We run a chain of family restaurants and want driverless waiter robots: figures with a head and arms that bring a covered tray from the kitchen to the table.
We will own the robots, and our own technicians will repair them.

1. We need 300 a year, at a factory cost of about 2,500 euros each. The maker is a small metal and plastics workshop with four fitters and at most 20,000 euros for tooling.
2. Each carries one Gastronorm 1/1 tray (EN 631, 530 x 325 mm) with up to 15 kg on it. The tray's rim is 850 to 1,050 mm above the floor. A guest opens the cover with one hand, and it stays open.
3. It is at most 600 mm wide, 850 mm deep and 1,850 mm high, and turns round within a circle of 1.5 m.
4. It weighs about 45 kg, because two people lift it over doorsteps.
5. It travels at 0.5 m/s with a full tray, on level tile that is sometimes wet. It follows the magnetic strip on our floors, 30 mm wide and 1.2 mm thick, and reads the 125 kHz cards whose middles lie 145 mm to the strip's left.
6. It stops for people. From full speed it stops within 0.5 m, also when its stop button is pressed or its supply fails.
7. A steady push of 50 N at 1.5 m height, from any side, must not overturn it, empty or full.
8. It runs 8 hours on a charge at about 50 W on average. Our chargers give 24 V.
9. Staff choose the table at the robot, and it speaks to the guest.
10. A technician with hand tools changes the batteries or the electronics within 15 minutes, with the outer body in place.

## Design

**What the tray does to the balance**

The tray lies crosswise, so the robot is at least 530 mm wide. Its middle is 300 mm ahead of the body's axis. The full load therefore bends the body with 147 N x 0.3 m = 44 N m.

I estimate 51.4 kg empty, with the centre of mass 15 mm behind the axis and 473 mm up. With 15 kg on the tray it moves to (51.4 x 15 - 15 x 300) / 66.4 = 56 mm ahead of the axis, about 583 mm up. The full robot weighs 651 N. The rear wheel below and its mounting, 0.3 kg, are left out of these sums, which they move by about 1%.

**Where the wheels can stand**

A round skirt of 504 mm hides the wheels. Two driven wheels, 340 mm apart, stand 112 mm behind the axis, and two castors stand in front. The castors' swivels are 197 mm from the middle and sweep 50 mm, which leaves about 2 mm to the skirt.

These four wheels leave the full robot 101 mm to its side tipping line. A 50 mm wheel at each side, 217 mm out and 3 mm clear of the floor, raises that to 206 mm. It lands after 3 / 109 = 1.6 degrees of lean. A fixed 75 mm nose wheel, 4 mm clear, catches a forward lurch.

Pushed backward, the empty robot of 504 N lifts its castors at 504 x 97 / 1,500 = 33 N. So a 40 mm wheel stands behind the rear motor, 225 mm behind the axis and 3 mm clear of the floor; one of 50 mm does not fit between motor and skirt. It lands after 3 / 113 = 1.5 degrees of lean, which moves the centre of mass 13 mm back. The tipping line from it to the left drive wheel crosses the middle at 214 mm. The robot then bears 504 x (214 - 15 - 13) / 1,500 = 62 N straight back, and 504 x (171 - 11) / 1,500 = 54 N square to that line.

| Choice | Alternative | Why it loses |
|---|---|---|
| Two driven wheels, two castors | One steered, driven wheel in front | Side margin is about 67 mm, not 101, and it still needs two motors |
| Side wheels clear of the floor | Castors 340 mm apart | Inside the skirt they touch only 25 mm ahead of the full robot's centre of mass. It pitches at 25 / 583 x 9.81 = 0.4 m/s² |
| Fixed arms | Driven shoulders | They hold 44 N m at every stop, which costs motors, brakes and power |
| Lead-acid batteries | Lithium, about 7 kg lighter | Dearer. Less weight at the back cuts the forward push that it bears from 48 to about 34 N |
| Vacuum-formed shells | Injection moulding, or hand-laid fibreglass | Large steel moulds exceed the tooling sum, and hand lay-up takes the fitters' hours |

**Two drives in a narrow space**

At 0.3 m/s², with rolling resistance of 3% of the weight, the robot needs 651 x 0.03 + 66.4 x 0.3 = 39 N, or 1.05 N m a wheel. A 25 W motor with a 20:1 gearhead gives 1.47 N m rated and 3.2 N m peak. On a 106 mm wheel its 150 rpm is 0.83 m/s, and the controller limits travel to 0.6 m/s.

Each motor, gearhead and encoder is 151 mm long. Two in line need 302 mm, and the bearing blocks are 232 mm apart. So the units lie staggered, and each drives its axle 1:1 by a toothed belt. Two 6201 bearings in an aluminium block carry the axle. If one wheel took all 651 N, the axle would see 651 x 26 mm / 170 mm³ = 100 MPa. Trebled at the sharp shoulder, that is under C45's yield of about 340 MPa. A rolling wheel bears about 165 N: 76 MPa there, under a fatigue limit of about 250 MPa.

**Stopping without a supply**

Relays short both motors when the supply or the stop circuit opens. At 0.6 m/s each motor then gives 2.2 A, and the pair brakes with 2 x 2.2 x 0.05 x 20 / 0.053 = 83 N. Braking takes load off the drive wheels. On wet tile, at a friction of 0.35, they hold 260 x 0.35 / (1 + 0.35 x 583 / 279.5) = 53 N. The stop then takes about 0.32 m.

This brake fades with speed and holds nothing at rest.

**From the tray to the floor**

The carrier stands on four rubber buffers, on bearers screwed to posts at the hands. Inside each arm runs a bent 22 x 2 tube. Load, tray, hood and carrier come to about 183 N. Shared, that is 92 N x 300 mm / 577 mm³ = 48 MPa an arm, and 95 MPa if one arm took it all, or 116 MPa with the load in the tray's front half; S355 yields at 355 MPa. The arms bolt to shoulder bars on a 40 x 40 x 2 spine, which stands on the waist plate and four braced posts.

The rails under the posts run from the castors to a 40 x 20 beam over both bearing blocks, so the column's moments do not rely on the base plate. A side wheel at full load puts 651 N x 129 mm = 84 N m into its mounting. A 100 mm strip of the 3.42 mm base plate would see 430 MPa. A 40 x 20 x 2 outrigger sees about 60 MPa, and the 20 x 20 x 2 tie in line with it up to 116 MPa; S235 yields at 235 MPa. The rear wheel hangs under a 20 x 20 x 2 tube, welded to the axle beam. The empty robot's whole weight on it gives 504 N x 93 mm = 47 N m, or about 65 MPa.

**Pieces for 300 a year**

| Pieces | Material | Process and what it asks |
|---|---|---|
| Skirt, torso, head, forearm and hand shells, sleeves, collar, belt | ABS | Vacuum forming: shapes that leave their tools straight, most of them bonded; all painted |
| Upper arms, neck cover | ABS | Sawn 75 x 3 pipe |
| Hood, lid, hood frame, visor | Acrylic | Vacuum forming; hood parts have 4 degrees of draft |
| Rails, posts, struts, ties, beam, outriggers | S235 | Sawn and drilled tube, square ends, fillet-welded |
| Waist plate, spine foot, joint plates | S235 | Laser-cut flat, tapped where needed |
| Base plate | S355 | Laser-cut; dowel holes and slots milled in one set-up |
| Spine, shoulder bars; arm cores | S355 | Sawn tube; one bend each |
| Axles | C45 | Turned, keyseats milled |
| Wheel hubs; bearing blocks | 6061-T6 | Turned; milled |
| Castor and outrigger blocks | 6061-T6 | Sawn flat bar, drilled |
| Tyres | NBR | Cured onto the hubs |
| Tray carrier | 5052-H32 | Laser-cut, four lips folded |

Bought are motors with gearheads, belts, pulleys, bearings, castors, small wheels, batteries, sensors, screen, switches and the steel tray.

**Hood, sensors and leads**

The lid turns about knobs at its ends and rolls back 90 degrees over the fixed half. Its weight keeps it there.

A guide sensor hangs 25 mm above the floor, with the card reader 145 mm to its left, both on an aluminium bracket that does not disturb the strip's field. Three ultrasonic probes sit in the skirt and four under the tray. The screen, start button and stop button are on the upper back.

Two 12 V, 22 Ah batteries give 528 Wh. The leads of the batteries, motors and floor sensors stay below the waist. Those of the back, the head and the tray pass the waist plate through grommets, and the tray's lead runs through the left arm.

**Assembly and repair**

1. Weld and coat the lower frame, spine and arm cores.
2. Fit the motors, frame, rear wheel, wheel units and belts. The motors slide toward the axles to let the belts on, then back to tension them.
3. Fit the castors, side wheels, batteries and boards, then lower the skirt over the frame.
4. Build, bond and paint the upper body on the bench. Four M8 bolts, reached through the collar, hold it.
5. Add the head, carrier, tray and hood.

For repairs, six screws free a rear hatch over an opening of 200 x 460 mm. The boards face it, and the batteries come out below them.

**Check against the brief**

| Need | Verdict |
|---|---|
| 300 a year, 2,500 euros, tooling | Not costed. Formed shells, lead-acid batteries, fixed arms and bought castors serve it; pieces, tools and hours must be priced before release |
| GN 1/1 tray, 15 kg | The tray fits and the arms bear the load by calculation; the whole to be tested at full load |
| Rim height | Met: 942 mm |
| Cover | Met: one handle, rests open |
| Envelope | Met: 542 wide, about 735 deep, 1,650 high |
| Turning circle | Met: about 1.28 m |
| 45 kg | Missed: about 52 kg, or 39 kg with the batteries out. Windows in the base plate already save 1.1 kg; the change below for the forward push adds an estimated 0.7 kg. Lithium batteries would then bring it to about 45 kg, but they are dearer, ask for castors still further forward and leave about 445 x 180 / 1,500 = 53 N sideways when empty, to be tested: does the buyer want them, or can a technician take the batteries out before each lift? |
| 0.5 m/s | Met: 0.6 m/s; on wet tile the drive wheels grip with 91 N and need 39 N |
| Strip and cards | Reader position met; reading to be tested |
| Stop for people, within 0.5 m | Seven ultrasonic probes; about 0.32 m on wet tile; to be tested |
| 50 N push, sideways | Met: 504 x 175 / 1,500 = 59 N empty, 82 N full, or about 70 N with the load in one side half |
| 50 N push, forward, full | Missed: 651 x 111 / 1,500 = 48 N, and about 40 N with the load in the tray's front half. Before release, the castors and the nose wheel must stand 40 mm further forward, under a skirt drawn out in front: 651 x (92 + 40) / 1,500 = 57 N even then |
| 50 N push, backward, empty | Met straight back: the castors lift at 33 N, but on the rear wheel it bears 62 N. Obliquely, 54 N is too close on an estimated mass: to be weighed and tested |
| 8 hours at 50 W | 400 of 528 Wh when new; to be tested. Worn to 80%, the batteries give about 380 Wh at this rate, so they must be changed earlier |
| 24 V charger | Voltage met: 24 V, 5 A socket on the hatch; do the buyer's chargers fit its plug and current? |
| Table choice, speech | Met: touch screen, loudspeaker |
| 15-minute repair | To be tested for batteries and boards. Missed for the loudspeaker and the head's eye board, which the hatch doesn't reach: they must move or get openings |

The model doesn't yet show the change for the forward push: it still has the round skirt, with the castors and nose wheel in their present places. To be worked out are the skirt's new front, in which the castors must swivel freely, and the base plate, rails, lugs and probes that follow it. The same change serves a push obliquely forward, square to the line from a castor to a side wheel. With the load in the tray's front half the robot now bears only about 44 N there, and would then bear about 56 N.

The weak spots follow from the tray ahead of a narrow base:

- The nose wheel catches a lurch, not a steady push.
- The robot is for level floors and must not be parked on a slope.
- On a sharp crest the side wheels take load off the drive wheels.
- Where the castors climb more than 7 mm above the drive wheels, the rear wheel does the same.
- Soft treads and buffers let the body sway, at an estimated 4 to 5 Hz.

design.py (build123d, millimetres) builds the pieces and their assembly, and ends with product, the parts list, where each made piece names the folder of its shop programs. Its other words: bodies: what moves as one, the first standing still; joins: how the copies of a body hold; joints: a tree, each at 0 in the pose drawn; holds_by: the pair that keeps a setting, or hand, or load; stops: copies that meet at the end of a range; couples: gears, screws, belts and cables; rolls: how it runs on the floor; cables: drawn only; order: each copy with the way it comes from, and how far; show: about six seconds of the product at work; along: threaded on before the wire is fixed; carries: the load of its use; yearly: how many are made in a year; spec: the ratings, loads, sizes and flows of such a product; drives: what moves each axis; tools: tool points with their payload; unit: two parts of one bought reducer or screw; tolerances: datums, sizes and fits that matter, by piece. Part 1 of 4:

FILE: design.py
"""Tray-carrying waiter robot: two belt-driven wheels under a skirt, a fixed torso on a steel frame, and a hooded Gastronorm tray."""
import functools
import math

from build123d import *


# ================================================================ sizes: the skin
WALL, THIN_WALL, BOND, SEAM = 3, 2.5, 0.2, 0.09  # BOND lies between faces; a trimmed edge stands back by SEAM for the adhesive
DRAWN_THICKER = 0.2  # skirt, hatch and hood come off their tools so much over their walls
STRIP_W, STRIP_T = 30, 2  # a formed strip behind each long seam lines the halves up and laps both
SKIRT_STRIP_TOP, SIDE_STRIP_ZS, SHOULDER_STRIP_XS = 905, (956, 1085), (100, 160)
HEIGHT, HEM_Z, WAIST_Z, WAIST_R = 1650, 25, 940, 116
WAIST_PLAY, WAIST_GAP = 2, 3  # the skirt's neck stands free of the frame and the belt by the first, and of the torso by the second
SKIRT_TOP = WAIST_Z - WAIST_GAP
SKIRT = [(5, 252), (120, 252), (200, 251), (290, 248), (375, 243), (455, 235), (545, 223), (615, 210), (690, 193), (760, 175), (830, 153),
         (880, 133), (910, 119), (925, WAIST_R), (965, WAIST_R)]  # height, radius
PROBE_D, PROBE_FACE_D, PROBE_L = 18.5, 22, 18  # closed-face ultrasonic probes
SKIRT_PROBE_Z, SKIRT_PROBE_ANGLES = 268, (-27, 0, 27)
HATCH_W, HATCH_H, HATCH_Z, HATCH_R, HATCH_LAP, HATCH_SCREW_PITCH = 200, 460, 355, 25, 22, 190  # rear opening for batteries and boards
SOUND_Z, SOUND_HOLE, SOUND_PITCH = 830, 4, 10  # loudspeaker holes under the tray
BELT_Z, BELT_H, BELT_CROWN, BELT_GAP = 946.5, 44, 3, 0.5  # hangs on the torso and covers the top of the skirt
TORSO_R = WAIST_R + WAIST_PLAY - BELT_GAP
TORSO = [(928, TORSO_R, TORSO_R, TORSO_R, 2), (950, TORSO_R, TORSO_R, TORSO_R, 2), (968, TORSO_R, TORSO_R, TORSO_R, 2), (987, 127, 122, 121, 2.1),
         (1010, 141, 129, 127, 2.25), (1050, 157, 139, 133, 2.5), (1100, 169, 146, 137, 2.7), (1150, 174, 148, 138, 2.8), (1200, 176, 142, 137, 2.85),
         (1245, 176, 127, 131, 2.8), (1270, 174, 114, 122, 2.7), (1286, 165, 105, 114, 2.5), (1303, 133, 96, 105, 2.2), (1318, 99, 91, 97, 2),
         (1334, 86, 84, 88, 2)]  # height, half width, to the front, to the back, fullness
SHOULDER_X, NECK_Z = 167, 1320
ARMHOLE_EDGE = 1.2  # the wall ends so thick under the sleeve
BACK_Y = 120  # the back is flat under the operator panel
CHEST = [(0, 1262), (40, 1265), (80, 1268), (118, 1254), (143, 1217), (150, 1172), (144, 1120), (126, 1070), (87, 1025), (45, 1007), (0, 1003)]  # half outline: x, z
CHEST_OPENING = [(0, 1226), (70, 1226), (112, 1203), (120, 1152), (102, 1090), (60, 1048), (0, 1036)]  # a hand reaches the shoulder bolts through it
MAGNET_SPOTS, MAGNET_HOLE, MAGNET_D, MAGNET_H, KEEPER_D = [(-50, 1245), (50, 1245), (0, 1019)], 13, 10, 3, 18  # hold the chest cover
SLEEVE = [(155, 1005, 1291, 68, 2.7), (170, 1012, 1284, 67, 2.7), (195, 1024, 1274, 65, 2.7), (222, 1044, 1266, 60, 2.7), (243, 1072, 1260, 51, 2.6),
          (258, 1106, 1250, 38, 2.4), (267, 1142, 1233, 23, 2.2), (271, 1172, 1210, 9, 2)]  # x, lowest, highest, half depth, fullness
SLEEVE_WIDEST_Z, CUFF_Z = 1190, 1095
PIPE_D, PIPE_WALL = 75, 3  # upper arms and neck
ARM_X, ARM_TOP_Z, ELBOW_R, FOREARM_Z, WRIST_Y, WRIST_R = 206, 1140, 50, 875, -195, 28
ELBOW_Z = FOREARM_Z + ELBOW_R
HAND = [(-16, WRIST_R, WRIST_R), (12, WRIST_R, WRIST_R), (35, 31, 22), (65, 37, 19.5), (95, 39, 18), (115, 37, 16), (130, 30, 11),
        (142, 18, 6)]  # from the wrist, half width, half height
HAND_TURN = 20  # the palm curves in by so much under the tray
DIGITS = [((12, 44), (48, 82), 11.5), ((15, 85), (5, 148), 12), ((0, 85), (-12, 154), 12), ((-14, 85), (-28, 149), 12), ((-29, 85), (-42, 138), 12)]  # root, tip, radius
COLLAR_ROOT, COLLAR_FLARE, COLLAR_Y, COLLAR_RIM_Z, COLLAR_SLANT = (98, 95), (0.19, 0.3), 3, 1389, 13  # across and front to back
COLLAR_LIP_W = 10
HEAD_R, HEAD_HALF, CHIN_Z, EAR_X = 128, 118, 1404, 113
HEAD_Z = HEIGHT - HEAD_R
EAR_D, EAR_H, EAR_EDGE = 74, 17, 7
GRILLE_D, GRILLE_T, GRILLE_SLOTS, GRILLE_PITCH, GRILLE_SLOT, GRILLE_BORDER = 58, 0.91, 7, 6.5, 2.5, 4
TEMPLE_HOLE, EAR_SPIGOT_H, EAR_SCREW_PITCH = 60, 10, 24
EAR_SPIGOT_D = TEMPLE_HOLE - 2 * BOND
HEAD_SCREW_DIP = 13  # one screw at the nape holds the back of the head
VISOR = [(0, 1579), (45, 1578), (80, 1572), (100, 1552), (106, 1521), (100, 1489), (78, 1461), (42, 1443), (0, 1438)]
VISOR_T, VISOR_LAP, VISOR_EDGE_Y = 2, 7, -33  # bonded behind its opening
MOUTH_W, MOUTH_H, MOUTH_Z = 22, 10, 1421
SCARF_Z, SCARF_SLANT, SCARF_FOLDS = 1390, 8, [(45, -9, 14), (65, -3, 14), (85, 1, 15)]  # radius, height, thickness of each fold
SCARF_KNOTS = [((-30, -90, 1397), (31, 22, 18)), ((26, -97, 1393), (31, 24, 19)), ((84, 54, 1415), (17, 25, 21))]  # middle, half sizes
SCARF_TAILS = [[(1217, -66, 8, -150, 3), (1228, -52, 24, -148, 4), (1250, -27, 32, -140, 5), (1285, 8, 34, -129, 5), (1330, 33, 35, -127, 5),
                (1376, 36, 21, -121, 6), (1396, 27, 12, -104, 7)],
               [(1260, -37, 11, -129, 3), (1284, -28, 26, -118, 3), (1330, -21, 33, -114, 4), (1374, -25, 29, -116, 4), (1399, -28, 13, -98, 7)]]  # height, x, half width, y, half thickness

# ================================================================ sizes: tray and hood
TRAY_L, TRAY_W, TRAY_H, TRAY_T, TRAY_RIM, TRAY_CORNER, TRAY_SLOPE = 530, 325, 20, 0.8, 14, 30, 20  # EN 631 GN 1/1-20
TRAY_Y, TRAY_Z = -300, 922  # the tray stands close to the belt
RIM_Z = TRAY_Z + TRAY_H
HOOD_T, HOOD_LIP, HOOD_DRAFT, HOOD_AHEAD, HOOD_OPENING = 2, 6, 4, 15, (440, 276, 30)
HOOD, LID = (146, 229, 40), (152, 247, 42)  # radius, half length, edge radius
PIVOT_UP, PIVOT_D, KNOB_D, KNOB_H, KNOB_EDGE, LID_BEHIND = 15, 10, 26, 13, 4, 9.5
PIVOT_WASHER_T, PIVOT_SQUEEZE = 2, 0.3  # rubber washers take up the draft of the hood's ends
KNOB_THREAD = 12  # in knobs and ear caps
PIVOT_Z = RIM_Z + HOOD_T + PIVOT_UP
BUMPER_D, BUMPER_H, BUMPER_X, BUMPER_Y = 10, 5, 150, LID[0] + 2
LID_OPEN = 90 + math.degrees(math.asin((PIVOT_UP - BUMPER_H - LID_BEHIND) / LID[0]))
HANDLE, LID_RIB, LID_RIB_BEHIND = (100, 16, 5), (390, 8, 5), 5.5
MAT = (400, 200, 1)
CARRIER_Z, CARRIER_L, CARRIER_LIP = TRAY_Z - MAT[2], 450, 13
PROBE_RAIL_Y, PROBE_RAIL_LEG, PROBE_RAIL_T = TRAY_Y - 123, 25, 2
CARRIER_CORNER, CARRIER_TAB_W, LIP_CORNER = 20, 60, 3
EDGE_BREAK = 0.3  # on the cut edges of carrier and probe rail, which hands meet under the tray
PROBE_RAIL_STUD_PITCH, PROBE_RAIL_STUD_BACK = 170, 15
TRAY_PROBE_Z, TRAY_PROBE_PITCH = CARRIER_Z - 15.5, 135
# Each hand holds a bearer on two posts; the buffers at its ends straddle a load in either half of the tray
BUFFER_D, BUFFER_H, BUFFER_THREAD, BUFFER_X, BUFFER_PITCH = 25, 15, 6.5, 168, 168
BEARER_W, BEARER_EDGE = 30, 10
BUFFER_POST, BUFFER_POST_L, BUFFER_POST_YS = 12, 33, (WRIST_Y - 65, WRIST_Y - 110)

# ================================================================ sizes: frame
SHEET_T, BRACKET_T, BASE_T, PLATE_T, THICK_T = 1.9, 3.04, 3.42, 4.76, 6.35
CLEAR = {3: 3.4, 4: 4.5, 5: 5.5, 6: 6.6}  # clearance holes, ISO 273 medium
PITCH = {3: 0.5, 4: 0.7, 5: 0.8, 6: 1, 8: 1.25}
CASTOR_H, CASTOR_BLOCK_T, BASE_R = 86, 20, 246
BASE_Z = CASTOR_H + CASTOR_BLOCK_T
BASE_TOP = BASE_Z + BASE_T
LUG_ANGLES, LUG_SCREW_R, LUG = (-140, -80, -40, 40, 80, 140), 234, (50, 28, 12)
STRIP_NOTCH = (3, STRIP_W + 4)  # the skirt's seam strips pass the base plate here
MIDDLE_WINDOW, MIDDLE_WINDOW_YS, WINDOW_CORNER = (120, 64), (-124, 32, 174), 10  # lighten the base plate between the frame's tubes
SIDE_WINDOW, SIDE_WINDOW_X, SIDE_WINDOW_Y = (84, 104), 173, 16
POST, TUBE_WALL, POST_X, POST_YS = 20, 2, 78, (-52, 25)
# The rails run from the castors to a beam that lies on both bearing blocks; a tie and two struts brace the posts half way up
RAIL_FRONT_Y, RAIL_BOLT_YS, KEYHOLE = -218, (-125, -18), 11
BEAM_W, BEAM_L, BRACE_Z, VENT_D = 40, 304, 520, 3
WAIST_PLATE_Z, WAIST_PLATE_R = 926, WAIST_R - WALL - WAIST_PLAY
WAIST_TOP = WAIST_PLATE_Z + PLATE_T
WAIST_BOLTS, LOOM_SLOT, LOOM_SLOT_Y = (60, 68), (70, 26), 78
WELD_NUT_FLATS, WELD_NUT_H, WELD_NUT_COLLAR, WELD_NUT_HOLE = 14, 6.5, (10.4, 0.9), 10.5  # DIN 929 M8: its collar centres it in a hole of 10.5 H11
SPINE, FOOT, FOOT_T, FOOT_HOLE, SHOULDER_Z = 40, (124, 94), 9.53, 10, 1200
WAIST_FORMER_SLOT, WAIST_FORMER_FRONT_Y, WAIST_FORMER_SCREWS, DRIVER_HOLE = 82, -46, (104, 68), 14
CORE_D, CORE_TOP_Z, CORE_END_Y, PALM_CABLE = 22, 1225, WRIST_Y - 118, (16, WRIST_Y - 130)  # the last is the hole for the lead and its plug: diameter, y
FLANGE_X = ARM_X - CORE_D / 2 - THICK_T  # where the arm's flange meets the shoulder plate
SHOULDER_PLATE, SHOULDER_BOLTS = (56, 98), [(-18, -38), (18, -38), (0, 38)]
FORMER_T = 12
FORMER_ZS = (ELBOW_Z - FORMER_T / 2, ARM_TOP_Z - 20)  # the lower one is the spigot between upper arm and elbow
NECK_D, NECK_TOP_Z, NECK_FLANGE_D, NECK_BOLT_R = 25, 1478, 56, 21
COLLAR_SCREW_R, COLLAR_PLATE_CORNER, COLLAR_HOLE = 46, 10, 60
HEAD_BRACKET_W, EYE_TAB_W, EYE_TAB_Y, EYE_Z, NAPE_TAB_W = 40, 124, -64, 1516, 16

# ================================================================ sizes: drives and castors
AXLE_Y, TRACK, WHEEL_D, WHEEL_W, HUB_D, HUB_L, HUB_RECESS_D = 112, 340, 106, 28, 90, 20, 76
AXLE_Z = WHEEL_D / 2
HUB_HOLE_D, HUB_HOLE_R, HUB_GROOVE = 14, 26, (8, 2)
AXLE_D, BEARING_D, BEARING_W, INNER_RING_D = 12, 32, 10, 18.4  # bearing 6201
AXLE_COLLAR_D, SPACER_L, END_WASHER_D, SLIP, PRESS = 16, 10, 18, 0.03, 0.01
SEAT_LIMITS = (0.001, 0.012)  # ISO 286 k6: the axle's seat for the inner rings, which turn under the load
KEY, KEY_L, KEYSEAT, KEYWAY = 4, 12, 2.5, 1.8  # DIN 6885
BLOCK_X, BLOCK_W, BLOCK_LIP, BLOCK_LIP_D, BLOCK_CORNER = 116, 42, 3, 26, 5
BLOCK_L = BLOCK_LIP + 2 * BEARING_W + SPACER_L
BLOCK_SCREWS, BLOCK_THREAD, RETAINER_PITCH, RETAINER_THREAD, DOWEL_D, DOWEL_L, DOWEL_DEPTH = (16, 22), 15, 30, 10, 4, 10, 7
DOWEL_SLOT_L = 6  # a block's outer dowel places it; the inner one lies in a slot along the axle and only squares it
HUB_X = (TRACK - WHEEL_W) / 2
BELT_PITCH, PULLEY_TEETH, BELT_TEETH, BELT_W, BELT_T = 5, 24, 55, 9, 1.8  # HTD 5M
PULLEY_D, PULLEY_FLANGE_D, PULLEY_HUB_D, PULLEY_HUB_L, PULLEY_L = 37.05, 42, 28, 8, 23
PULLEY_X = BLOCK_X + BLOCK_LIP - SPACER_L - PULLEY_L
CENTRES = (BELT_TEETH - PULLEY_TEETH) * BELT_PITCH / 2
GEARHEAD, GEARHEAD_L, GEARHEAD_PCD, GEARHEAD_BOSS_D, OUTPUT_D, OUTPUT_L, OUTPUT_OFFSET, GEAR_RATIO = 80, 43, 94, 34, 10, 32, 15, 20  # 4GN gearhead
MOTOR_D, MOTOR_L, MOTOR_FLANGE_T, ENCODER_D, ENCODER_L = 60, 88, 8, 44, 20
MOTOR_X, MOTOR_Z = 80, 56
OUTPUT_Y = math.sqrt(CENTRES ** 2 - (MOTOR_Z - AXLE_Z) ** 2)
MOTOR_Y = OUTPUT_Y - OUTPUT_OFFSET
MOTOR_BRACKET_W, MOTOR_FOOT, MOTOR_SCREW_X, MOTOR_SCREW_PITCH = 84, 33, 101, 52
SLACK_TRAVEL, TENSION_TRAVEL = 9, 3  # a motor slides toward its axle until the belt passes the pulleys' flanges, and away to tension it
# Both castors are screwed under the rails, as far forward as the skirt lets them swivel
CASTOR_X, CASTOR_Y, CASTOR_D, CASTOR_W, CASTOR_TRAIL = 66, -185.5, 63, 22, 18
CASTOR_PLATE, CASTOR_PLATE_T, CASTOR_PITCH, CASTOR_BLOCK_PITCH, CASTOR_AXLE_D, FORK_PLAY = 60, 2.5, 45, 24, 8, 5
# A fixed castor at the nose runs clear of the floor and of the guide strip on it, also with a full tray, and lands when the robot pitches
NOSE_Y, NOSE_D, NOSE_W, NOSE_CLEAR = -208, 75, 20, 4
NOSE_Z = NOSE_CLEAR + NOSE_D / 2
# A wheel on an outrigger stands just inside the hem at each side; it clears the guide strip in a turn, and lands when the robot leans
SIDE_X, SIDE_Y, SIDE_D, SIDE_W, SIDE_EDGE, SIDE_CLEAR = 217, -75, 50, 18, 3, 3
SIDE_Z = SIDE_CLEAR + SIDE_D / 2
SIDE_SLEEVE_D, SIDE_SLEEVE_BORE, SIDE_SLEEVE_L = 12, 8.2, 22
OUTRIGGER_L, OUTRIGGER_BLOCK, OUTRIGGER_SCREW_PITCH, OUTRIGGER_DOWEL_PITCH = 122, (15, 50, 92), 16, 38
OUTRIGGER_X = POST_X + POST / 2
OUTRIGGER_BLOCK_X, OUTRIGGER_BLOCK_Z = SIDE_X - (SIDE_SLEEVE_L + OUTRIGGER_BLOCK[0]) / 2, BASE_Z - OUTRIGGER_BLOCK[2]
# A smaller wheel behind the rear motor lands when the empty robot is pushed backward; its block leaves the motor room to tension its belt
REAR_Y, REAR_D, REAR_CLEAR, REAR_BLOCK_W, REAR_OUTRIGGER_L = 225, 40, 3, 30, 112
REAR_X, REAR_Z = -(SIDE_SLEEVE_L + OUTRIGGER_BLOCK[0]) / 2, REAR_CLEAR + REAR_D / 2

# ================================================================ sizes: electrics
BATTERY, BATTERY_Y, BATTERY_GAP, TERMINAL = (77, 181, 167), 140, 2, (22, 75)  # 12 V 22 Ah block
FRAME_TOP = BASE_TOP + POST
BATTERY_Z = FRAME_TOP + SHEET_T
CLAMP_X, CLAMP_Y, CLAMP_W, CLAMP_ROD_L = 90, AXLE_Y, 24, 225
TERMINAL_D, TERMINAL_H, LINK_FUSE = 12, 3, (36, 20, 24)
BOOT_D, BOOT_H, BOOT_SPOUT_L, BOOT_STRETCH = 16, 10, 20, 0.4  # the boot's bore is so much under the terminal's pad
GUIDE, READER, READER_X, SENSOR_Z, SENSOR_WEB_Y = (170, 17, 36), (60, 50, 22), 145, 25, -73
SENSOR_STUD_XS, SENSOR_STUD_Y, GUIDE_SCREW_PITCH, READER_SCREW_PITCH, SENSOR_HOLE_UP, SENSOR_GROMMET_UP = (-40, 40, 140), -56, 140, 40, 14, 56
GROMMET_D, NECK_GROMMET_D, GROMMET_LIP, GROMMET_SPOTS = 20, 16, 1.5, [(112, 25), (-112, 175), (0, -25)]
RIVET_NUT_D, RIVET_NUT_H, RIVET_NUT_L = 7, 1, 9  # M5, as set
PANEL_W, PANEL_Y, PANEL_ZS, PANEL_BOLT_ZS = 2 * POST_X + POST, POST_YS[1] + POST / 2 + RIVET_NUT_H, (340, 590), (352, 578)
SWITCH_Z, SWITCH_ANGLE, SWITCH_BARRELS, BARREL_PLAY, KEY_NOTCH = 352, 13, (22, 16, 16), 0.5, 3.2  # keyed panel holes, IEC 60947-5-1
STANDOFF_L, BOARD_T, BOARD_INSET = 10, 1.6, 5
DRIVE_BOARD, DRIVE_BOARD_Z, CONTROL_BOARD, CONTROL_BOARD_Z, EYE_BOARD = (130, 100), 415, (130, 100), 525, (120, 50)
DRIVE_SOCKETS = {"battery": (-44, -41), "hatch": (-28, -41), "stop": (-6, -41), "left motor": (53, 34), "right motor": (-23, 34), "link": (0, 30)}
CONTROL_SOCKETS = {"link": (0, -43), "left encoder": (40, -43), "right encoder": (-40, -43), "guide": (-58, -24), "reader": (-58, -6), "skirt sonar": (-58, 12),
                   "charger": (58, -24), "speaker": (58, -8), "tray sonar": (-42, 43), "head": (-18, 43), "screen": (8, 43), "start": (28, 43)}
EYE_SOCKETS, EYE_X, EYE_R = {"head": (0, 18), "microphone": (0, -18)}, 34, 15
SONAR, SONAR_Z, SPEAKER, EAR_LUG = (70, 45, 18), 190, (66, 66, 50), 8
OPERATOR_PANEL, OPERATOR_Z, OPERATOR_OPENING, OPERATOR_SCREWS = (156, 200), 1145, (124, 160, 20), (138, 176)
SCREEN, SCREEN_BODY, SCREEN_UP, SCREEN_SCREWS, BUTTON_X, BUTTON_DOWN = (122, 84, 7), (102, 70, 28), 33, (112, 60), 32, 47

# ================================================================ standard parts
CAP = {4: (7, 4, 3), 5: (8.5, 5, 4), 6: (10, 6, 5), 8: (13, 8, 6)}  # ISO 4762: head, height, key
BUTTON = {3: (5.7, 1.65, 2), 4: (7.6, 2.2, 2.5), 5: (9.5, 2.75, 3), 6: (10.5, 3.3, 4), 8: (14, 4.4, 5)}  # ISO 7380
LOCK_NUT = {4: (7, 3.2, 5), 5: (8, 4.7, 6.2), 6: (10, 5.2, 7)}  # ISO 10511: flats, hexagon, overall
CLINCH_D, STANDOFF_D, INSERT_D, WASHER_T, M5_WASHER_T, PANEL_NUT_H, BONDING_NUT_L = 8.7, 4.2, 6, 1.6, 1, 3, 6

ABOVE = (Align.CENTER, Align.CENTER, Align.MIN)
BELOW = (Align.CENTER, Align.CENTER, Align.MAX)
FRONT = Plane.XZ  # as seen from the front; its normal points forward
SIDES = (1, -1)  # the robot's left, then its right
DOWN, OUTWARD, INWARD = Rot(180, 0, 0), Rot(0, 90, 0), Rot(0, -90, 0)  # turn a piece's z axis to -z, +x, -x
FORWARD, BACKWARD = Rot(90, 0, 0), Rot(0, 0, 180) * Rot(90, 0, 0)  # to -y, +y, with its y axis up


# ================================================================ sculpted bodies
def even(rows, count):
    """Rows at even steps, on curves that pass through the given ones and never overshoot them."""
    steps = [math.hypot(b[0] - a[0], max(abs(v - u) for u, v in zip(a[1:4], b[1:4]))) for a, b in zip(rows, rows[1:])]
    rates = [[(v - u) / h for u, v in zip(a, b)] for a, b, h in zip(rows, rows[1:], steps)]
    slopes = [rates[0], *([2 * p * q / (p + q) if p * q > 0 else 0 for p, q in zip(a, b)] for a, b in zip(rates, rates[1:])), rates[-1]]
    out = []
    for i in range(count):
        s, k = i * sum(steps) / (count - 1), 0
        while k < len(steps) - 1 and s > steps[k]:
            s, k = s - steps[k], k + 1
        t, h = s / steps[k], steps[k]
        out.append([(1 + 2 * t) * (1 - t) ** 2 * a + t * (1 - t) ** 2 * h * p + t * t * (3 - 2 * t) * b + t * t * (t - 1) * h * q
                    for a, b, p, q in zip(rows[k], rows[k + 1], slopes[k], slopes[k + 1])])
    return out


def oval(half, down, up, fullness, count=32):
    """Points round a superellipse whose lower and upper halves differ in height."""
    turns = [(math.cos(math.tau * k / count), math.sin(math.tau * k / count)) for k in range(count)]
    reach = [(abs(c) ** fullness + abs(s) ** fullness) ** (-1 / fullness) for c, s in turns]
    return [(half * r * c, (up if s > 0 else down) * r * s) for r, (c, s) in zip(reach, turns)]


def closed_curve(points):
    """A spline round a ring of points that keeps the ring's symmetry."""
    at = lambda k: points[k % len(points)]
    ways = [((at(k + 1) - at(k - 1)) * 8 - at(k + 2) + at(k - 2)) / 12 for k in range(len(points))]
    return Wire([Edge.make_spline(points, tangents=ways, periodic=True, parameters=list(range(len(points) + 1)), scale=False)])


def lofted(rings, depth=0.0):
    """A smooth solid through rings of points, its surface sunk by depth along the normal; the end rings stay flat."""
    axis = (rings[0][1] - rings[0][0]).cross(rings[0][len(rings[0]) // 3] - rings[0][0]).normalized()
    wires, last = [], len(rings) - 1
    for i, ring in enumerate(rings):
        below, above = rings[max(i - 1, 0)], rings[min(i + 1, last)]
        moves = [(ring[(k + 1) % len(ring)] - ring[k - 1]).cross(above[k] - below[k]).normalized() * -depth for k in range(len(ring))]
        if i in (0, last):
            mean = sum(m.dot(axis) for m in moves) / len(moves)
            moves = [m + axis * (mean - m.dot(axis)) for m in moves]
        wires.append(closed_curve([p + m for p, m in zip(ring, moves)]))
    return Solid.make_loft(wires)


def between(x=(-700, 700), y=(-700, 700), z=(-700, 1700)):
    """The room between trim planes."""
    return Solid.make_box(x[1] - x[0], y[1] - y[0], z[1] - z[0], Plane((x[0], y[0], z[0])))


def mirrored(half):
    """A symmetric face inside a smooth curve through the points of its right half, top to bottom."""
    with BuildSketch() as outline:
        with BuildLine():
            Spline(*half[::-1], tangents=((1, 0), (-1, 0)), tangent_scalars=(1, 1))
            mirror(about=Plane.YZ)
        make_face()
    return outline.face()


def window(z, width, height, radius):
    """A rounded rectangle on the middle line."""
    with BuildSketch() as outline:
        with Locations((0, z)):
            RectangleRounded(width, height, radius)
    return outline.face()


def frontal(face, reach=300):
    """The prism of a front-view outline, from the parting plane forward (backward if reach is negative)."""
    return Solid.extrude(FRONT * face, (0, -reach, 0))


def piercing(diameter, places, length=16):
    """Drills through a wall, square to it at each place."""
    return [Solid.make_cylinder(diameter / 2, length, Plane((0, 0, -length / 2))).moved(place) for place in places]


def on_body(body, x, z):
    """A place on a body's front, with its z axis pointing out of the surface."""
    point, normal = min(body.find_intersection_points(Axis((x, 0, z), (0, -1, 0))), key=lambda hit: hit[0].Y)
    return Plane(point, x_dir=Vector(0, 0, 1).cross(normal), z_dir=normal).location


@functools.cache
def skirt_body(depth=0.0):
    """A round bell, its surface sunk by depth along the normal."""
    line = [Vector(r, 0, z) for z, r in even(SKIRT, 56)]
    ways = [(line[min(k + 1, len(line) - 1)] - line[max(k - 1, 0)]).normalized() for k in range(len(line))]
    return Solid.make_loft([Wire.make_circle(p.X - w.Z * depth, Plane.XY.offset(p.Z + w.X * depth)) for p, w in zip(line, ways)])


@functools.cache
def on_skirt(angle, z):
    """A place on the skirt, by its angle from straight ahead."""
    return Rot(0, 0, angle) * on_body(skirt_body(), 0, z)


@functools.cache
def torso_body(depth=0.0):
    return lofted([[Vector(x, y, z) for x, y in oval(half, front, back, n)] for z, half, front, back, n in even(TORSO, 40)], depth)


@functools.cache
def armholes():
    """The room of both armholes; their walls run straight across the body."""
    cut = Face.make_rect(600, 3000, Plane.YZ.offset(SHOULDER_X - ARMHOLE_EDGE)) & torso_body(WALL)
    return Solid.extrude(cut.face().translate((10, 0, 0)), (-2 * (SHOULDER_X - ARMHOLE_EDGE + 10), 0, 0))


def temples():
    """The room of both ear caps' spigots."""
    return Solid.make_cylinder(TEMPLE_HOLE / 2, 2 * HEAD_HALF, Plane((-HEAD_HALF, 0, HEAD_Z), (0, 1, 0), (1, 0, 0)))


@functools.cache
def sleeve_body(depth=0.0):
    return lofted([[Vector(x, y, SLEEVE_WIDEST_Z + z) for y, z in oval(half, SLEEVE_WIDEST_Z - low, high - SLEEVE_WIDEST_Z, n)]
                   for x, low, high, half, n in even(SLEEVE, 24)], depth)


@functools.cache
def head_body(depth=0.0):
    """An ellipsoid about the ears' axis."""
    with BuildPart() as body:
        with BuildSketch():
            Ellipse(HEAD_HALF - depth, HEAD_R - depth)
            split(bisect_by=Plane.XZ, keep=Keep.BOTTOM)
        revolve(axis=Axis.X)
    return body.part.solid().rotate(Axis.X, 90).translate((0, 0, HEAD_Z))


@functools.cache
def forearm_body(depth=0.0, past=0.0):
    """Elbow and tapering forearm about the plane x = 0; past runs both ends on in a short cone."""
    radius, wrist = PIPE_D / 2 - depth, WRIST_R - depth
    with BuildPart() as body:
        with BuildSketch(Plane.XY.offset(ELBOW_Z)):
            Circle(radius)
        revolve(axis=Axis((0, -ELBOW_R, ELBOW_Z), (-1, 0, 0)), revolution_arc=90)
        add(Solid.make_cone(radius, wrist, -WRIST_Y - ELBOW_R, Plane((0, -ELBOW_R, FOREARM_Z), (1, 0, 0), (0, -1, 0))))
        if past:
            add(Solid.make_cone(radius, 0, past, Plane.XY.offset(ELBOW_Z)))
            add(Solid.make_cone(wrist, 0, past, Plane((0, WRIST_Y, FOREARM_Z), (1, 0, 0), (0, -1, 0))))
    return body.part


@functools.cache
def hand_body(depth=0.0, past=0.0):
    """The left hand, palm up, about the core's axis at the wrist; past runs the wrist on in a short cone."""
    rows = even([(s, half, high, high) for s, half, high in HAND], 20)
    with BuildPart() as body:
        add(lofted([[Vector(x - HAND_TURN * (max(s, 0) / HAND[-1][0]) ** 2, -s, z) for x, z in oval(half, down, up, 2 + 0.6 * math.sin(math.pi * max(s, 0) / HAND[-1][0]) ** 2, 24)]
                    for s, half, down, up in rows], depth))
        for root, tip, radius in DIGITS:
            root, tip = (Vector(x, -s, 0) for x, s in (root, tip))
            with BuildSketch(Plane((root + tip) / 2, x_dir=tip - root, z_dir=(0, 0, 1))):
                SlotCenterToCenter((tip - root).length, 2 * (radius - depth))
                split(bisect_by=Plane.XZ)
            revolve(axis=Axis(root, tip - root))
        if past:
            add(Solid.make_cone(WRIST_R - depth + 0.3, 0, past, Plane((0, -HAND[0][0] - 0.6, 0), (1, 0, 0), (0, 1, 0))))
    return body.part


@functools.cache
def belt_body(depth=0.0, past=0.0):
    """A crowned band round the waist, about z = 0."""
    edge, half = TORSO_R + BELT_GAP + THIN_WALL, BELT_H / 2
    arc = (half ** 2 + BELT_CROWN ** 2) / (2 * BELT_CROWN)
    centre, high = edge + BELT_CROWN - arc, half + past
    end = centre + math.sqrt((arc - depth) ** 2 - high ** 2)
    with BuildPart() as body:
        with BuildSketch(Plane.XZ):
            with BuildLine():
                ThreePointArc((end, -high), (centre + arc - depth, 0), (end, high))
                Polyline((end, high), (0, high + 15 * past), (0, -high - 15 * past), (end, -high))
            make_face()
        revolve()
    return body.part


COLLAR_RIM = Plane(Pos(0, COLLAR_Y, COLLAR_RIM_Z) * Rot(COLLAR_SLANT, 0, 0))
COLLAR_FLOOR = COLLAR_RIM.location.inverse() * Pos(0, 0, NECK_Z + BOND)  # in the collar's own coordinates


@functools.cache
def collar_body(depth=0.0):
    """A funnel with a level floor, in the coordinates of its slanting rim."""
    with BuildPart() as body:
        for rise in (depth, 140):
            with BuildSketch(Plane(COLLAR_FLOOR * Pos(0, COLLAR_Y, rise))):
                Ellipse(*(root + flare * rise - depth * math.hypot(1, flare) for root, flare in zip(COLLAR_ROOT, COLLAR_FLARE)))
        loft(ruled=True)
        fillet(body.faces().sort_by(Axis.Z)[0].edges(), 6 - depth)
    return body.part


@functools.cache
def dome_body(sizes, depth=0.0):
    """Half a drum about the x axis, with drafted sides and ends and rounded edges."""
    radius, half, edge = (size - depth for size in sizes)
    draft, drop = math.radians(HOOD_DRAFT), 30
    y, z = radius * math.cos(draft), radius * math.sin(draft)
    foot = y + (z + drop) * math.tan(draft)
    with BuildPart() as body:
        with BuildSketch(Plane.YZ):
            with BuildLine():
                ThreePointArc((-y, z), (0, radius), (y, z))
                Polyline((y, z), (foot, -drop), (-foot, -drop), (-y, z))
            make_face()
        extrude(amount=half + 10, both=True)
        with BuildSketch(Plane.XZ.offset(-200)):
            with Locations((0, -drop)):
                Trapezoid(2 * (half + drop * math.tan(draft)), radius + 2 * drop, 90 - HOOD_DRAFT, align=(Align.CENTER, Align.MIN))
        extrude(amount=400, mode=Mode.INTERSECT)
        fillet([e for e in body.edges() if abs(e.center().X) > half / 2 and e.center().Z > 1 - drop], edge)
    return body.part


def tapered(length, width, corner, low, high, slope):
    """A rounded box of these sizes at z = 0, from low to high, whose sides lean out by slope degrees as they rise."""
    with BuildPart() as body:
        for z in (low, high):
            more = z * math.tan(math.radians(slope))
            with BuildSketch(Plane.XY.offset(z)):
                RectangleRounded(length + 2 * more, width + 2 * more, corner + more)
        loft(ruled=True)
    return body.part


@functools.cache
def hood_frame_body(depth=0.0, past=0.0):
    """A shallow cap over the tray's rim, whose top lies at z = 0."""
    more = 2 + HOOD_T - depth
    with BuildPart() as body:
        add(tapered(TRAY_L + 2 * more, TRAY_W + 2 * more, 6 + more, -HOOD_LIP - past, HOOD_T - depth, -HOOD_DRAFT))
        fillet(body.faces().sort_by(Axis.Z)[-1].edges(), 4 - depth)
    return body.part


# ================================================================ the skin
def grid(pitch_x, pitch_y):
    return [(x * pitch_x / 2, y * pitch_y / 2) for x in SIDES for y in SIDES]


def circle(radius, count, start=0):
    return [(radius * math.cos(a), radius * math.sin(a)) for a in (math.radians(start + 360 * k / count) for k in range(count))]


def tap(size, depth):
    """A blind tapped hole at each current location."""
    Hole(size / 2, depth)
    Hole((size - PITCH[size]) / 2, depth + 3 * PITCH[size])


def keyed_hole(barrel):
    """The hole of a panel part and the notch for its key: diameter, height above the middle."""
    return [(KEY_NOTCH, (barrel + BARREL_PLAY) / 2), (barrel + BARREL_PLAY, 0)]


FRONT_HALF, BACK_HALF = (-700, -SEAM), (SEAM, 700)
ARMHOLES, TEMPLES = ((SEAM - x, x - SEAM) for x in (SHOULDER_X, EAR_X))
SKIRT_PROBES = [on_skirt(a, SKIRT_PROBE_Z) for a in SKIRT_PROBE_ANGLES]
SOUND_HOLES = [Pos(x, -150, SOUND_Z + z) * FORWARD for ring in range(3) for x, z in circle(ring * SOUND_PITCH, max(6 * ring, 1))]
HEAD_SCREW = Pos(0, 0, HEAD_Z) * Rot(-HEAD_SCREW_DIP, 0, 0) * Pos(0, HEAD_R, 0) * BACKWARD
NAPE_TAB = HEAD_SCREW * Pos(0, 0, -WALL - BOND / 2 - RIVET_NUT_H)
HATCH_SCREWS = [Rot(0, 0, 180) * on_body(skirt_body(), s * (HATCH_W + HATCH_LAP) / 2, HATCH_Z + k * HATCH_SCREW_PITCH) for s in SIDES for k in (-1, 0, 1)]
HATCH_FACE = BOND + THIN_WALL + DRAWN_THICKER
SWITCHES = MAIN_SWITCH, FUSE_HOLDER, CHARGE_SOCKET = [on_skirt(180 + k * SWITCH_ANGLE, SWITCH_Z) * Pos(0, 0, HATCH_FACE + SEAM) for k in (0, 1, -1)]
SWITCH_HOLES = [(diameter, place * Pos(0, up)) for barrel, place in zip(SWITCH_BARRELS, SWITCHES) for diameter, up in keyed_hole(barrel)]
MAGNETS = [on_body(torso_body(), x, z) for x, z in MAGNET_SPOTS]
OPERATOR = Pos(0, BACK_Y, OPERATOR_Z) * BACKWARD
OPERATOR_HOLES = [OPERATOR * Pos(x, y) for x, y in grid(*OPERATOR_SCREWS)]
HATCH_OPENING = window(HATCH_Z, HATCH_W, HATCH_H, HATCH_R)
MOUTH = window(MOUTH_Z, MOUTH_W, MOUTH_H, MOUTH_H / 2 - 0.1)


def make_skirt_front():
    with BuildPart() as skirt:
        add(skirt_body() & between(y=FRONT_HALF, z=(HEM_Z, SKIRT_TOP)))
        add(skirt_body(WALL), mode=Mode.SUBTRACT)
        add(piercing(PROBE_D, SKIRT_PROBES) + piercing(SOUND_HOLE, SOUND_HOLES, 60), mode=Mode.SUBTRACT)
    return skirt.part


def make_skirt_back():
    with BuildPart() as skirt:
        add(skirt_body() & between(y=BACK_HALF, z=(HEM_Z, SKIRT_TOP)))
        add(skirt_body(WALL), mode=Mode.SUBTRACT)
        add(frontal(HATCH_OPENING, -300), mode=Mode.SUBTRACT)
        add(piercing(CLEAR[4], HATCH_SCREWS), mode=Mode.SUBTRACT)
    return skirt.part


def seam_strip(body, x, z):
    """Follows the inside of a shell along its right seam, between these distances from the middle and these heights."""
    with BuildPart() as strip:
        add(body(WALL + BOND) & between((-x[1], -x[0]), (-STRIP_W / 2, STRIP_W / 2), z))
        add(body(WALL + BOND + STRIP_T), mode=Mode.SUBTRACT)
    return strip.part


def make_skirt_strip():
    return seam_strip(skirt_body, (0, 700), (HEM_Z, SKIRT_STRIP_TOP))


def make_side_strip():
    return seam_strip(torso_body, (0, 700), SIDE_STRIP_ZS)


def make_shoulder_strip():
    return seam_strip(torso_body, SHOULDER_STRIP_XS, (SHOULDER_Z, 1700))


def make_hatch():
    """Carries main switch, fuse and charge socket on its face."""
    half_w, half_h = HATCH_W / 2 + HATCH_LAP, HATCH_H / 2 + HATCH_LAP
    with BuildPart() as hatch:
        add(skirt_body(-BOND - THIN_WALL) & between((-half_w, half_w), (0, 700), (HATCH_Z - half_h, HATCH_Z + half_h)))
        add(skirt_body(-BOND), mode=Mode.SUBTRACT)
        add(piercing(CLEAR[4], HATCH_SCREWS), mode=Mode.SUBTRACT)
        for diameter, place in SWITCH_HOLES:
            add(piercing(diameter, [place]), mode=Mode.SUBTRACT)
    return hatch.part


LUG_R = -on_skirt(0, BASE_TOP + LUG[2]).position.Y - WALL - BOND


def make_skirt_lug():
    width, depth, height = LUG
    with BuildPart() as lug:
        with BuildSketch():
            with Locations((0, LUG_SCREW_R)):
                Circle(LUG_R)
            with Locations((0, LUG_SCREW_R - LUG_R)):
                RectangleRounded(width, 2 * depth, 8, mode=Mode.INTERSECT)
        extrude(amount=height)
        Hole(INSERT_D / 2)
    return lug.part


def make_belt_half():
    with BuildPart() as belt:
        add(belt_body() & between(y=FRONT_HALF))
        add(belt_body(THIN_WALL, 3), mode=Mode.SUBTRACT)
    return belt.part


def make_torso_front():
    with BuildPart() as torso:
        add(torso_body() & between(ARMHOLES, FRONT_HALF, (WAIST_Z, NECK_Z + SEAM)))
        add(torso_body(WALL), mode=Mode.SUBTRACT)
        add([armholes(), frontal(mirrored(CHEST_OPENING))], mode=Mode.SUBTRACT)
        add(piercing(MAGNET_HOLE, MAGNETS), mode=Mode.SUBTRACT)
    return torso.part


def torso_back_room():
    return torso_body(WALL) & between(y=(-20, BACK_Y - WALL))


def make_torso_back():
    with BuildPart() as torso:
        add(torso_body() & between(ARMHOLES, (SEAM, BACK_Y), (WAIST_Z, NECK_Z + SEAM)))
        add(torso_back_room(), mode=Mode.SUBTRACT)
        add([armholes(), frontal(window(OPERATOR_Z, *OPERATOR_OPENING), -300)], mode=Mode.SUBTRACT)
        add(piercing(CLEAR[4], OPERATOR_HOLES), mode=Mode.SUBTRACT)
    return torso.part


def make_chest_cover():
    with BuildPart() as cover:
        add(torso_body(-BOND - THIN_WALL) & frontal(mirrored(CHEST)))
        add(torso_body(-BOND), mode=Mode.SUBTRACT)
    return cover.part


def make_sleeve():
    """Covers the armhole and the shoulder joint."""
    with BuildPart() as sleeve:
        add(sleeve_body() & between(x=(SHOULDER_X + SEAM, 700), z=(CUFF_Z, 1700)))
        add(sleeve_body(THIN_WALL), mode=Mode.SUBTRACT)
    return sleeve.part


def pipe(diameter, wall, length):
    with BuildPart() as tube:
        Cylinder(diameter / 2, length, align=ABOVE)
        Hole(diameter / 2 - wall)
    return tube.part


UPPER_ARM_L = ARM_TOP_Z - ELBOW_Z
NECK_COVER_Z = NECK_Z + BOND + WALL
NECK_COVER_L = 90


def make_upper_arm():
    return pipe(PIPE_D, PIPE_WALL, UPPER_ARM_L)


def make_neck_cover():
    return pipe(PIPE_D, PIPE_WALL, NECK_COVER_L)


def forearm_shell(side):
    with BuildPart() as shell:
        add(forearm_body() & between(sorted((side * SEAM, side * 100)), (WRIST_Y + SEAM, 100), (0, ELBOW_Z - SEAM)))
        add(forearm_body(THIN_WALL, 15), mode=Mode.SUBTRACT)
    return shell.part


def make_forearm_shell_left():
    return forearm_shell(1)


def make_forearm_shell_right():
    return forearm_shell(-1)


def slotted_former(radius):
    """Centres a shell on the arm's core; the slot lets it on from the side."""
    with BuildPart() as former:
        with BuildSketch():
            Circle(radius)
            with Locations((0, -CORE_D)):
                SlotCenterToCenter(2 * CORE_D, CORE_D + 2 * BOND, rotation=90, mode=Mode.SUBTRACT)
        extrude(amount=FORMER_T)
    return former.part


def make_arm_former():
    return slotted_former(PIPE_D / 2 - PIPE_WALL - BOND)


def make_wrist_former():
    """Half of it lies in the forearm, half in the hand."""
    return slotted_former(WRIST_R - THIN_WALL - BOND / 2)


def make_waist_former():
    """The spigot of both torso halves; it is screwed to the spine's foot, and open behind for the bolts and the loom."""
    with BuildPart() as former:
        with BuildSketch():
            Circle(TORSO_R - WALL - BOND)
            with Locations((0, WAIST_FORMER_FRONT_Y)):
                RectangleRounded(WAIST_FORMER_SLOT, 2 * TORSO_R, 8, align=(Align.CENTER, Align.MIN), mode=Mode.SUBTRACT)
        extrude(amount=FORMER_T)
        with Locations(*grid(*WAIST_FORMER_SCREWS)):
            Hole(CLEAR[6] / 2)  # wide for M5, so that the belt can be centred on the skirt
    return former.part


BUFFER_Z = CARRIER_Z - BRACKET_T - BUFFER_H
BEARER_Z = BUFFER_Z - THICK_T
BUFFER_INSET = (CORE_D + BUFFER_POST) / 2
PALM_HOLES = [(-BUFFER_INSET, y - WRIST_Y, 1.5 * BUFFER_POST) for y in BUFFER_POST_YS] + [(0, PALM_CABLE[1] - WRIST_Y, PALM_CABLE[0])]  # x, y, diameter
HAND_BACK_HOLES = [(-BUFFER_INSET, y - WRIST_Y, 12) for y in BUFFER_POST_YS]  # a key reaches the bearer screws


def hand_shell(way, holes):
    with BuildPart() as shell:
        add(hand_body() & between(y=FRONT_HALF, z=sorted((way * SEAM, way * 100))))
        add(hand_body(THIN_WALL, 15), mode=Mode.SUBTRACT)
        for x, y, diameter in holes:
            with Locations((x, y)):
                Cylinder(diameter / 2, 80, mode=Mode.SUBTRACT)
    return shell.part


def other_side(piece):
    with BuildPart() as part:
        mirror(piece, about=Plane.YZ)
    return part.part


def make_palm_left():
    return hand_shell(1, PALM_HOLES)


def make_palm_right():
    return other_side(make_palm_left())


def make_hand_back_left():
    return hand_shell(-1, HAND_BACK_HOLES)


def make_hand_back_right():
    return other_side(make_hand_back_left())


COLLAR_SCREWS = circle(COLLAR_SCREW_R, 3, 90)


def make_collar():
    with BuildPart() as collar:
        add(collar_body() & between(z=(-200, 0)))
        add(collar_body(WALL), mode=Mode.SUBTRACT)
        add(piercing(COLLAR_HOLE, [Pos(COLLAR_FLOOR.position)], 30) + piercing(CLEAR[4], [COLLAR_FLOOR * Pos(x, y) for x, y in COLLAR_SCREWS]), mode=Mode.SUBTRACT)
        add(piercing(DRIVER_HOLE, [COLLAR_FLOOR * Pos(x, y) for x, y in grid(*WAIST_BOLTS)]), mode=Mode.SUBTRACT)  # a long driver reaches the spine's bolts
    return collar.part


def make_collar_lip():
    """The broad, flat top of the collar's rim."""
    with BuildPart() as lip:
        with BuildSketch():
            add(collar_body() & Face.make_rect(600, 600))
            offset(amount=-COLLAR_LIP_W, mode=Mode.SUBTRACT)
        extrude(amount=WALL)
    return lip.part


def make_head_front():
    with BuildPart() as head:
        add(head_body() & between(TEMPLES, FRONT_HALF, (CHIN_Z, 1700)))
        add(head_body(WALL), mode=Mode.SUBTRACT)
        add([temples(), frontal(mirrored(VISOR)), frontal(MOUTH)], mode=Mode.SUBTRACT)
    return head.part


def make_head_back():
    with BuildPart() as head:
        add(head_body() & between(TEMPLES, BACK_HALF, (CHIN_Z, 1700)))
        add(head_body(WALL), mode=Mode.SUBTRACT)
        add([temples(), *piercing(CLEAR[5], [HEAD_SCREW])], mode=Mode.SUBTRACT)
    return head.part

def make_visor():
    with BuildPart() as visor:
        add(head_body(WALL + BOND) & between(y=(-700, VISOR_EDGE_Y), z=(VISOR[-1][1] - VISOR_LAP, VISOR[0][1] + VISOR_LAP)))
        add(head_body(WALL + BOND + VISOR_T), mode=Mode.SUBTRACT)
    return visor.part


EAR_SCREWS = [(0, s * EAR_SCREW_PITCH / 2) for s in SIDES]


def make_ear_cap():
    """Its spigot centres both halves of the head, and its rim lies over their seam."""
    with BuildPart() as ear:
        Cylinder(EAR_D / 2, EAR_H, align=ABOVE)
        fillet(ear.edges().sort_by(Axis.Z)[-1], EAR_EDGE)
        Cylinder(EAR_SPIGOT_D / 2, EAR_SPIGOT_H, align=BELOW)
        chamfer(ear.edges().sort_by(Axis.Z)[0], 1)
        with Locations(*(Pos(x, y, -EAR_SPIGOT_H) * DOWN for x, y in EAR_SCREWS)):
            tap(4, KNOB_THREAD)
    return ear.part


def make_ear_grille():
    with BuildPart() as grille:
        with BuildSketch():
            Circle(GRILLE_D / 2)
            for k in range(GRILLE_SLOTS):
                y = (k - (GRILLE_SLOTS - 1) / 2) * GRILLE_PITCH
                with Locations((0, y)):
                    SlotOverall(2 * math.sqrt((GRILLE_D / 2 - GRILLE_BORDER) ** 2 - y ** 2), GRILLE_SLOT, mode=Mode.SUBTRACT)
        extrude(amount=GRILLE_T)
    return grille.part


def make_scarf():
    """Gathered round the neck inside the collar and knotted in front."""
    with BuildPart() as scarf:
        with BuildSketch(Plane(Pos(0, COLLAR_Y, SCARF_Z) * Rot(SCARF_SLANT, 0, 0) * Rot(0, 0, 150) * FORWARD)):
            for radius, height, thickness in SCARF_FOLDS:
                with Locations((radius, height)):
                    Circle(thickness)
        revolve(axis=(Pos(0, COLLAR_Y, SCARF_Z) * Rot(SCARF_SLANT, 0, 0)).z_axis)
        for (x, y, z), (a, b, c) in SCARF_KNOTS:
            heights = [math.sin(math.radians(k)) for k in range(-75, 76, 25)]
            add(lofted([[Vector(x + u * math.sqrt(1 - h * h), y + v * math.sqrt(1 - h * h), z + c * h) for u, v in oval(a, b, b, 2, 12)] for h in heights]))
        for tail in SCARF_TAILS:
            add(lofted([[Vector(x + u, y + v + 0.4 * thick * math.sin(7 * u / half), z) for u, v in oval(half, thick, thick, 2, 24)] for z, x, half, y, thick in even(tail, 14)]))
        with Locations((0, 0, SCARF_Z)):
            Cylinder(PIPE_D / 2, 100, mode=Mode.SUBTRACT)
    return scarf.part


# ================================================================ tray, hood and carrier
def flange(edge, width, length, angle, t, corner=3):
    """A bend of radius t and its leg, at the middle of a sheet's edge (on the underside, y pointing out); a positive angle folds up."""
    pivot = 2 * t if angle > 0 else -t
    with BuildPart() as part:
        with BuildSketch(Plane.XZ):
            Rectangle(width, t, align=(Align.CENTER, Align.MIN))
        revolve(axis=Axis((0, 0, pivot), (math.copysign(1, angle), 0, 0)), revolution_arc=abs(angle))
        with BuildSketch(Plane(leg(Location(), angle, t))) as plate:
            Rectangle(width, length, align=(Align.CENTER, Align.MIN))
            if corner:
                fillet(plate.vertices().group_by(Axis.Y)[-1], corner)
        extrude(amount=t)
    return part.part.solid().moved(edge)


def leg(edge, angle, t):
    """Where a flange's straight leg begins."""
    pivot = 2 * t if angle > 0 else -t
    return edge * Pos(0, 0, pivot) * Rot(angle, 0, 0) * Pos(0, 0, -pivot)


def make_tray():
    length, width = TRAY_L - 2 * TRAY_RIM, TRAY_W - 2 * TRAY_RIM
    with BuildPart() as tray:
        add(tapered(length + 2 * TRAY_T, width + 2 * TRAY_T, TRAY_CORNER + TRAY_T, -TRAY_H, -TRAY_T, TRAY_SLOPE))
        fillet(tray.faces().sort_by(Axis.Z)[0].edges(), 5 + TRAY_T)
        with BuildSketch():
            RectangleRounded(TRAY_L, TRAY_W, 8)
        extrude(amount=-TRAY_T)
        with BuildPart(mode=Mode.SUBTRACT) as well:
            add(tapered(length, width, TRAY_CORNER, TRAY_T - TRAY_H, 1, TRAY_SLOPE))
            fillet(well.faces().sort_by(Axis.Z)[0].edges(), 5)
    return tray.part


def make_hood_frame():
    with BuildPart() as frame:
        add(hood_frame_body())
        add(hood_frame_body(HOOD_T, 1), mode=Mode.SUBTRACT)
        extrude(window(0, *HOOD_OPENING), amount=10, both=True, mode=Mode.SUBTRACT)
    return frame.part


def make_hood():
    with BuildPart() as hood:
        add(dome_body(HOOD) & between(y=(-HOOD_AHEAD, 700), z=(SEAM - PIVOT_UP, 700)))
        add(dome_body(HOOD, HOOD_T), mode=Mode.SUBTRACT)
        with Locations(OUTWARD):
            Hole(CLEAR[4] / 2)
    return hood.part


def make_lid():
    with BuildPart() as lid:
        add(dome_body(LID) & between(y=(-700, LID_BEHIND), z=(BUMPER_H - PIVOT_UP, 700)))
        add(dome_body(LID, HOOD_T), mode=Mode.SUBTRACT)
        with Locations(OUTWARD):
            Hole(PIVOT_D / 2)
    return lid.part


def make_lid_handle():
    with BuildPart() as handle:
        with BuildSketch() as outline:
            Rectangle(*HANDLE[:2], align=(Align.CENTER, Align.MAX))
            fillet(outline.vertices().group_by(Axis.Y)[0], 12)
        extrude(amount=HANDLE[2])
    return handle.part


def make_lid_rib():
    """Stands along the lid's upper edge."""
    with BuildPart() as rib:
        with BuildSketch() as outline:
            Rectangle(*LID_RIB[:2], align=(Align.CENTER, Align.MIN))
            fillet(outline.vertices().group_by(Axis.Y)[-1], 4)
        extrude(amount=LID_RIB[2])
    return rib.part


JOURNAL_D = PIVOT_D - 0.3
KNOB_X = HOOD[1] + DRAWN_THICKER + PIVOT_WASHER_T - PIVOT_SQUEEZE
PIVOT_SCREW_X = HOOD[1] - HOOD_T - PIVOT_WASHER_T + PIVOT_SQUEEZE
JOURNAL_L = LID[1] - HOOD[1]


def make_pivot_knob():
    with BuildPart() as knob:
        Cylinder(JOURNAL_D / 2, JOURNAL_L, align=ABOVE)
        with Locations((0, 0, JOURNAL_L)):
            Cylinder(KNOB_D / 2, KNOB_H, align=ABOVE)
        fillet(knob.edges().sort_by(Axis.Z)[-1], KNOB_EDGE)
        chamfer(knob.edges().sort_by(Axis.Z)[0], 0.3)
        with Locations(DOWN):
            tap(4, KNOB_THREAD)
    return knob.part


TRAY_PROBES = [Pos((k - 1.5) * TRAY_PROBE_PITCH, PROBE_RAIL_Y, TRAY_PROBE_Z) * FORWARD for k in range(4)]
CARRIER = Pos(0, TRAY_Y, CARRIER_Z - BRACKET_T)
BUFFER_SPOTS = [(x, TRAY_Y + y) for x, y in grid(2 * BUFFER_X, BUFFER_PITCH)]
BUFFER_POST_SPOTS = [(s * (ARM_X - BUFFER_INSET), y) for s in SIDES for y in BUFFER_POST_YS]
PROBE_RAIL = Plane((CARRIER_L / 2, PROBE_RAIL_Y, CARRIER_Z - BRACKET_T), (0, 1, 0), (-1, 0, 0)).location
PROBE_RAIL_STUDS = [(k * PROBE_RAIL_STUD_PITCH, PROBE_RAIL_Y + PROBE_RAIL_STUD_BACK) for k in (-1, 0, 1)]
PROBE_RAIL_HOLES = [(diameter, PROBE_RAIL.inverse() * place) for diameter, places in (
    (PROBE_D, TRAY_PROBES), (CLEAR[4], [Pos(x, y, CARRIER_Z - BRACKET_T) for x, y in PROBE_RAIL_STUDS])) for place in places]
SONAR_STUDS = [(s * (SONAR[0] / 2 + EAR_LUG), 0) for s in SIDES]


CARRIER_HALF, CARRIER_SIDE = (size / 2 - TRAY_RIM - TRAY_H * math.tan(math.radians(TRAY_SLOPE)) + 0.5 for size in (TRAY_W, TRAY_L))
CARRIER_LIPS = ([(Rot(0, 0, a) * Pos(0, CARRIER_HALF), CARRIER_L - 2 * CARRIER_CORNER) for a in (0, 180)]
                + [(Pos(s * CARRIER_SIDE, 0) * Rot(0, 0, -90 * s), CARRIER_TAB_W) for s in SIDES])  # edge, width


def make_tray_carrier():
    """Lips on all four sides take the tray."""
    with BuildPart() as carrier:
        with BuildSketch():
            RectangleRounded(CARRIER_L, 2 * CARRIER_HALF, CARRIER_CORNER)
            Rectangle(2 * CARRIER_SIDE, CARRIER_TAB_W)
            with Locations(*((x, y - TRAY_Y) for x, y in BUFFER_SPOTS)):
                Circle(6 / 2, mode=Mode.SUBTRACT)
            with Locations(*SONAR_STUDS, *((x, y - TRAY_Y) for x, y in PROBE_RAIL_STUDS)):
                Circle(4 / 2, mode=Mode.SUBTRACT)
        extrude(amount=BRACKET_T)
        add([flange(edge, width, CARRIER_LIP, 90 - TRAY_SLOPE, BRACKET_T, LIP_CORNER) for edge, width in CARRIER_LIPS])
    return carrier.part


def make_tray_bearer():
    """A bar between two buffers, with a lobe over the posts in the palm; it is turned over for the right hand."""
    posts = [(x - BUFFER_X, y - TRAY_Y) for x, y in BUFFER_POST_SPOTS[:2]]
    (reach, rear), (_, front) = posts
    with BuildPart() as bearer:
        with BuildSketch() as outline:
            SlotCenterToCenter(BUFFER_PITCH, BEARER_W, rotation=90)
            with Locations((0, (rear + front) / 2)):
                Rectangle(reach + BEARER_EDGE, rear - front + 2 * BEARER_EDGE, align=(Align.MIN, Align.CENTER))
            fillet([v for v in outline.vertices() if v.X > 0 and abs(v.Y) < BUFFER_PITCH / 2 - 1], 6)
            with Locations(*posts, *((0, s * BUFFER_PITCH / 2) for s in SIDES)):
                Circle(CLEAR[6] / 2, mode=Mode.SUBTRACT)
        extrude(amount=THICK_T)
    return bearer.part


def make_probe_rail():
    """An angle under the carrier, along z from 0, with the four probes in its upright leg."""
    with BuildPart() as rail:
        with BuildSketch():
            Rectangle(PROBE_RAIL_LEG, PROBE_RAIL_T, align=Align.MIN)
            Rectangle(PROBE_RAIL_T, PROBE_RAIL_LEG, align=Align.MIN)
        extrude(amount=CARRIER_L)
        for diameter, place in PROBE_RAIL_HOLES:
            add(piercing(diameter, [place], 4 * PROBE_RAIL_T), mode=Mode.SUBTRACT)
    return rail.part


def make_tray_mat():
    with BuildPart() as mat:
        with BuildSketch():
            RectangleRounded(*MAT[:2], 15)
        extrude(amount=MAT[2])
    return mat.part


# ================================================================ frame
DRIVES = [Pos(0, AXLE_Y, 0) * Rot(0, 0, a) for a in (0, 180)]  # the two drives are alike, turned about the middle of the axle line
BLOCK_HOLES = [(BLOCK_L / 2 + x, y) for x, y in grid(*BLOCK_SCREWS)]
BLOCK_DOWELS = [(BLOCK_L / 2 + s * BLOCK_SCREWS[0] / 2, 0) for s in SIDES]
BLOCK_SCREW_SPOTS, DOWEL_SPOTS = ([d * Pos(BLOCK_X + x, y) for d in DRIVES for x, y in spots] for spots in (BLOCK_HOLES, BLOCK_DOWELS))
DOWEL_HOLE_SPOTS, DOWEL_SLOT_SPOTS = DOWEL_SPOTS[::2], DOWEL_SPOTS[1::2]
MOTOR_SCREW_SPOTS = [d * Pos(MOTOR_SCREW_X, MOTOR_Y + s * MOTOR_SCREW_PITCH / 2) for d in DRIVES for s in SIDES]
MOTOR_SLOT_SPOTS = [p * Pos(0, (TENSION_TRAVEL - SLACK_TRAVEL) / 2) for p in MOTOR_SCREW_SPOTS]
CASTORS, NOSE = [Pos(s * CASTOR_X, CASTOR_Y) for s in SIDES], Pos(0, NOSE_Y)
CASTOR_HOLES = grid(CASTOR_PITCH, CASTOR_PITCH)
CASTOR_SCREW_SPOTS, NOSE_SCREW_SPOTS = ([c * Pos(x, y) for c in castors for x, y in CASTOR_HOLES] for castors in (CASTORS, [NOSE]))
CASTOR_BLOCKS = [c * Rot(0, 0, a) for c, a in zip(CASTORS, (0, 180))]
CASTOR_BLOCK_HOLES = [(POST_X - CASTOR_X, s * CASTOR_BLOCK_PITCH / 2) for s in SIDES]
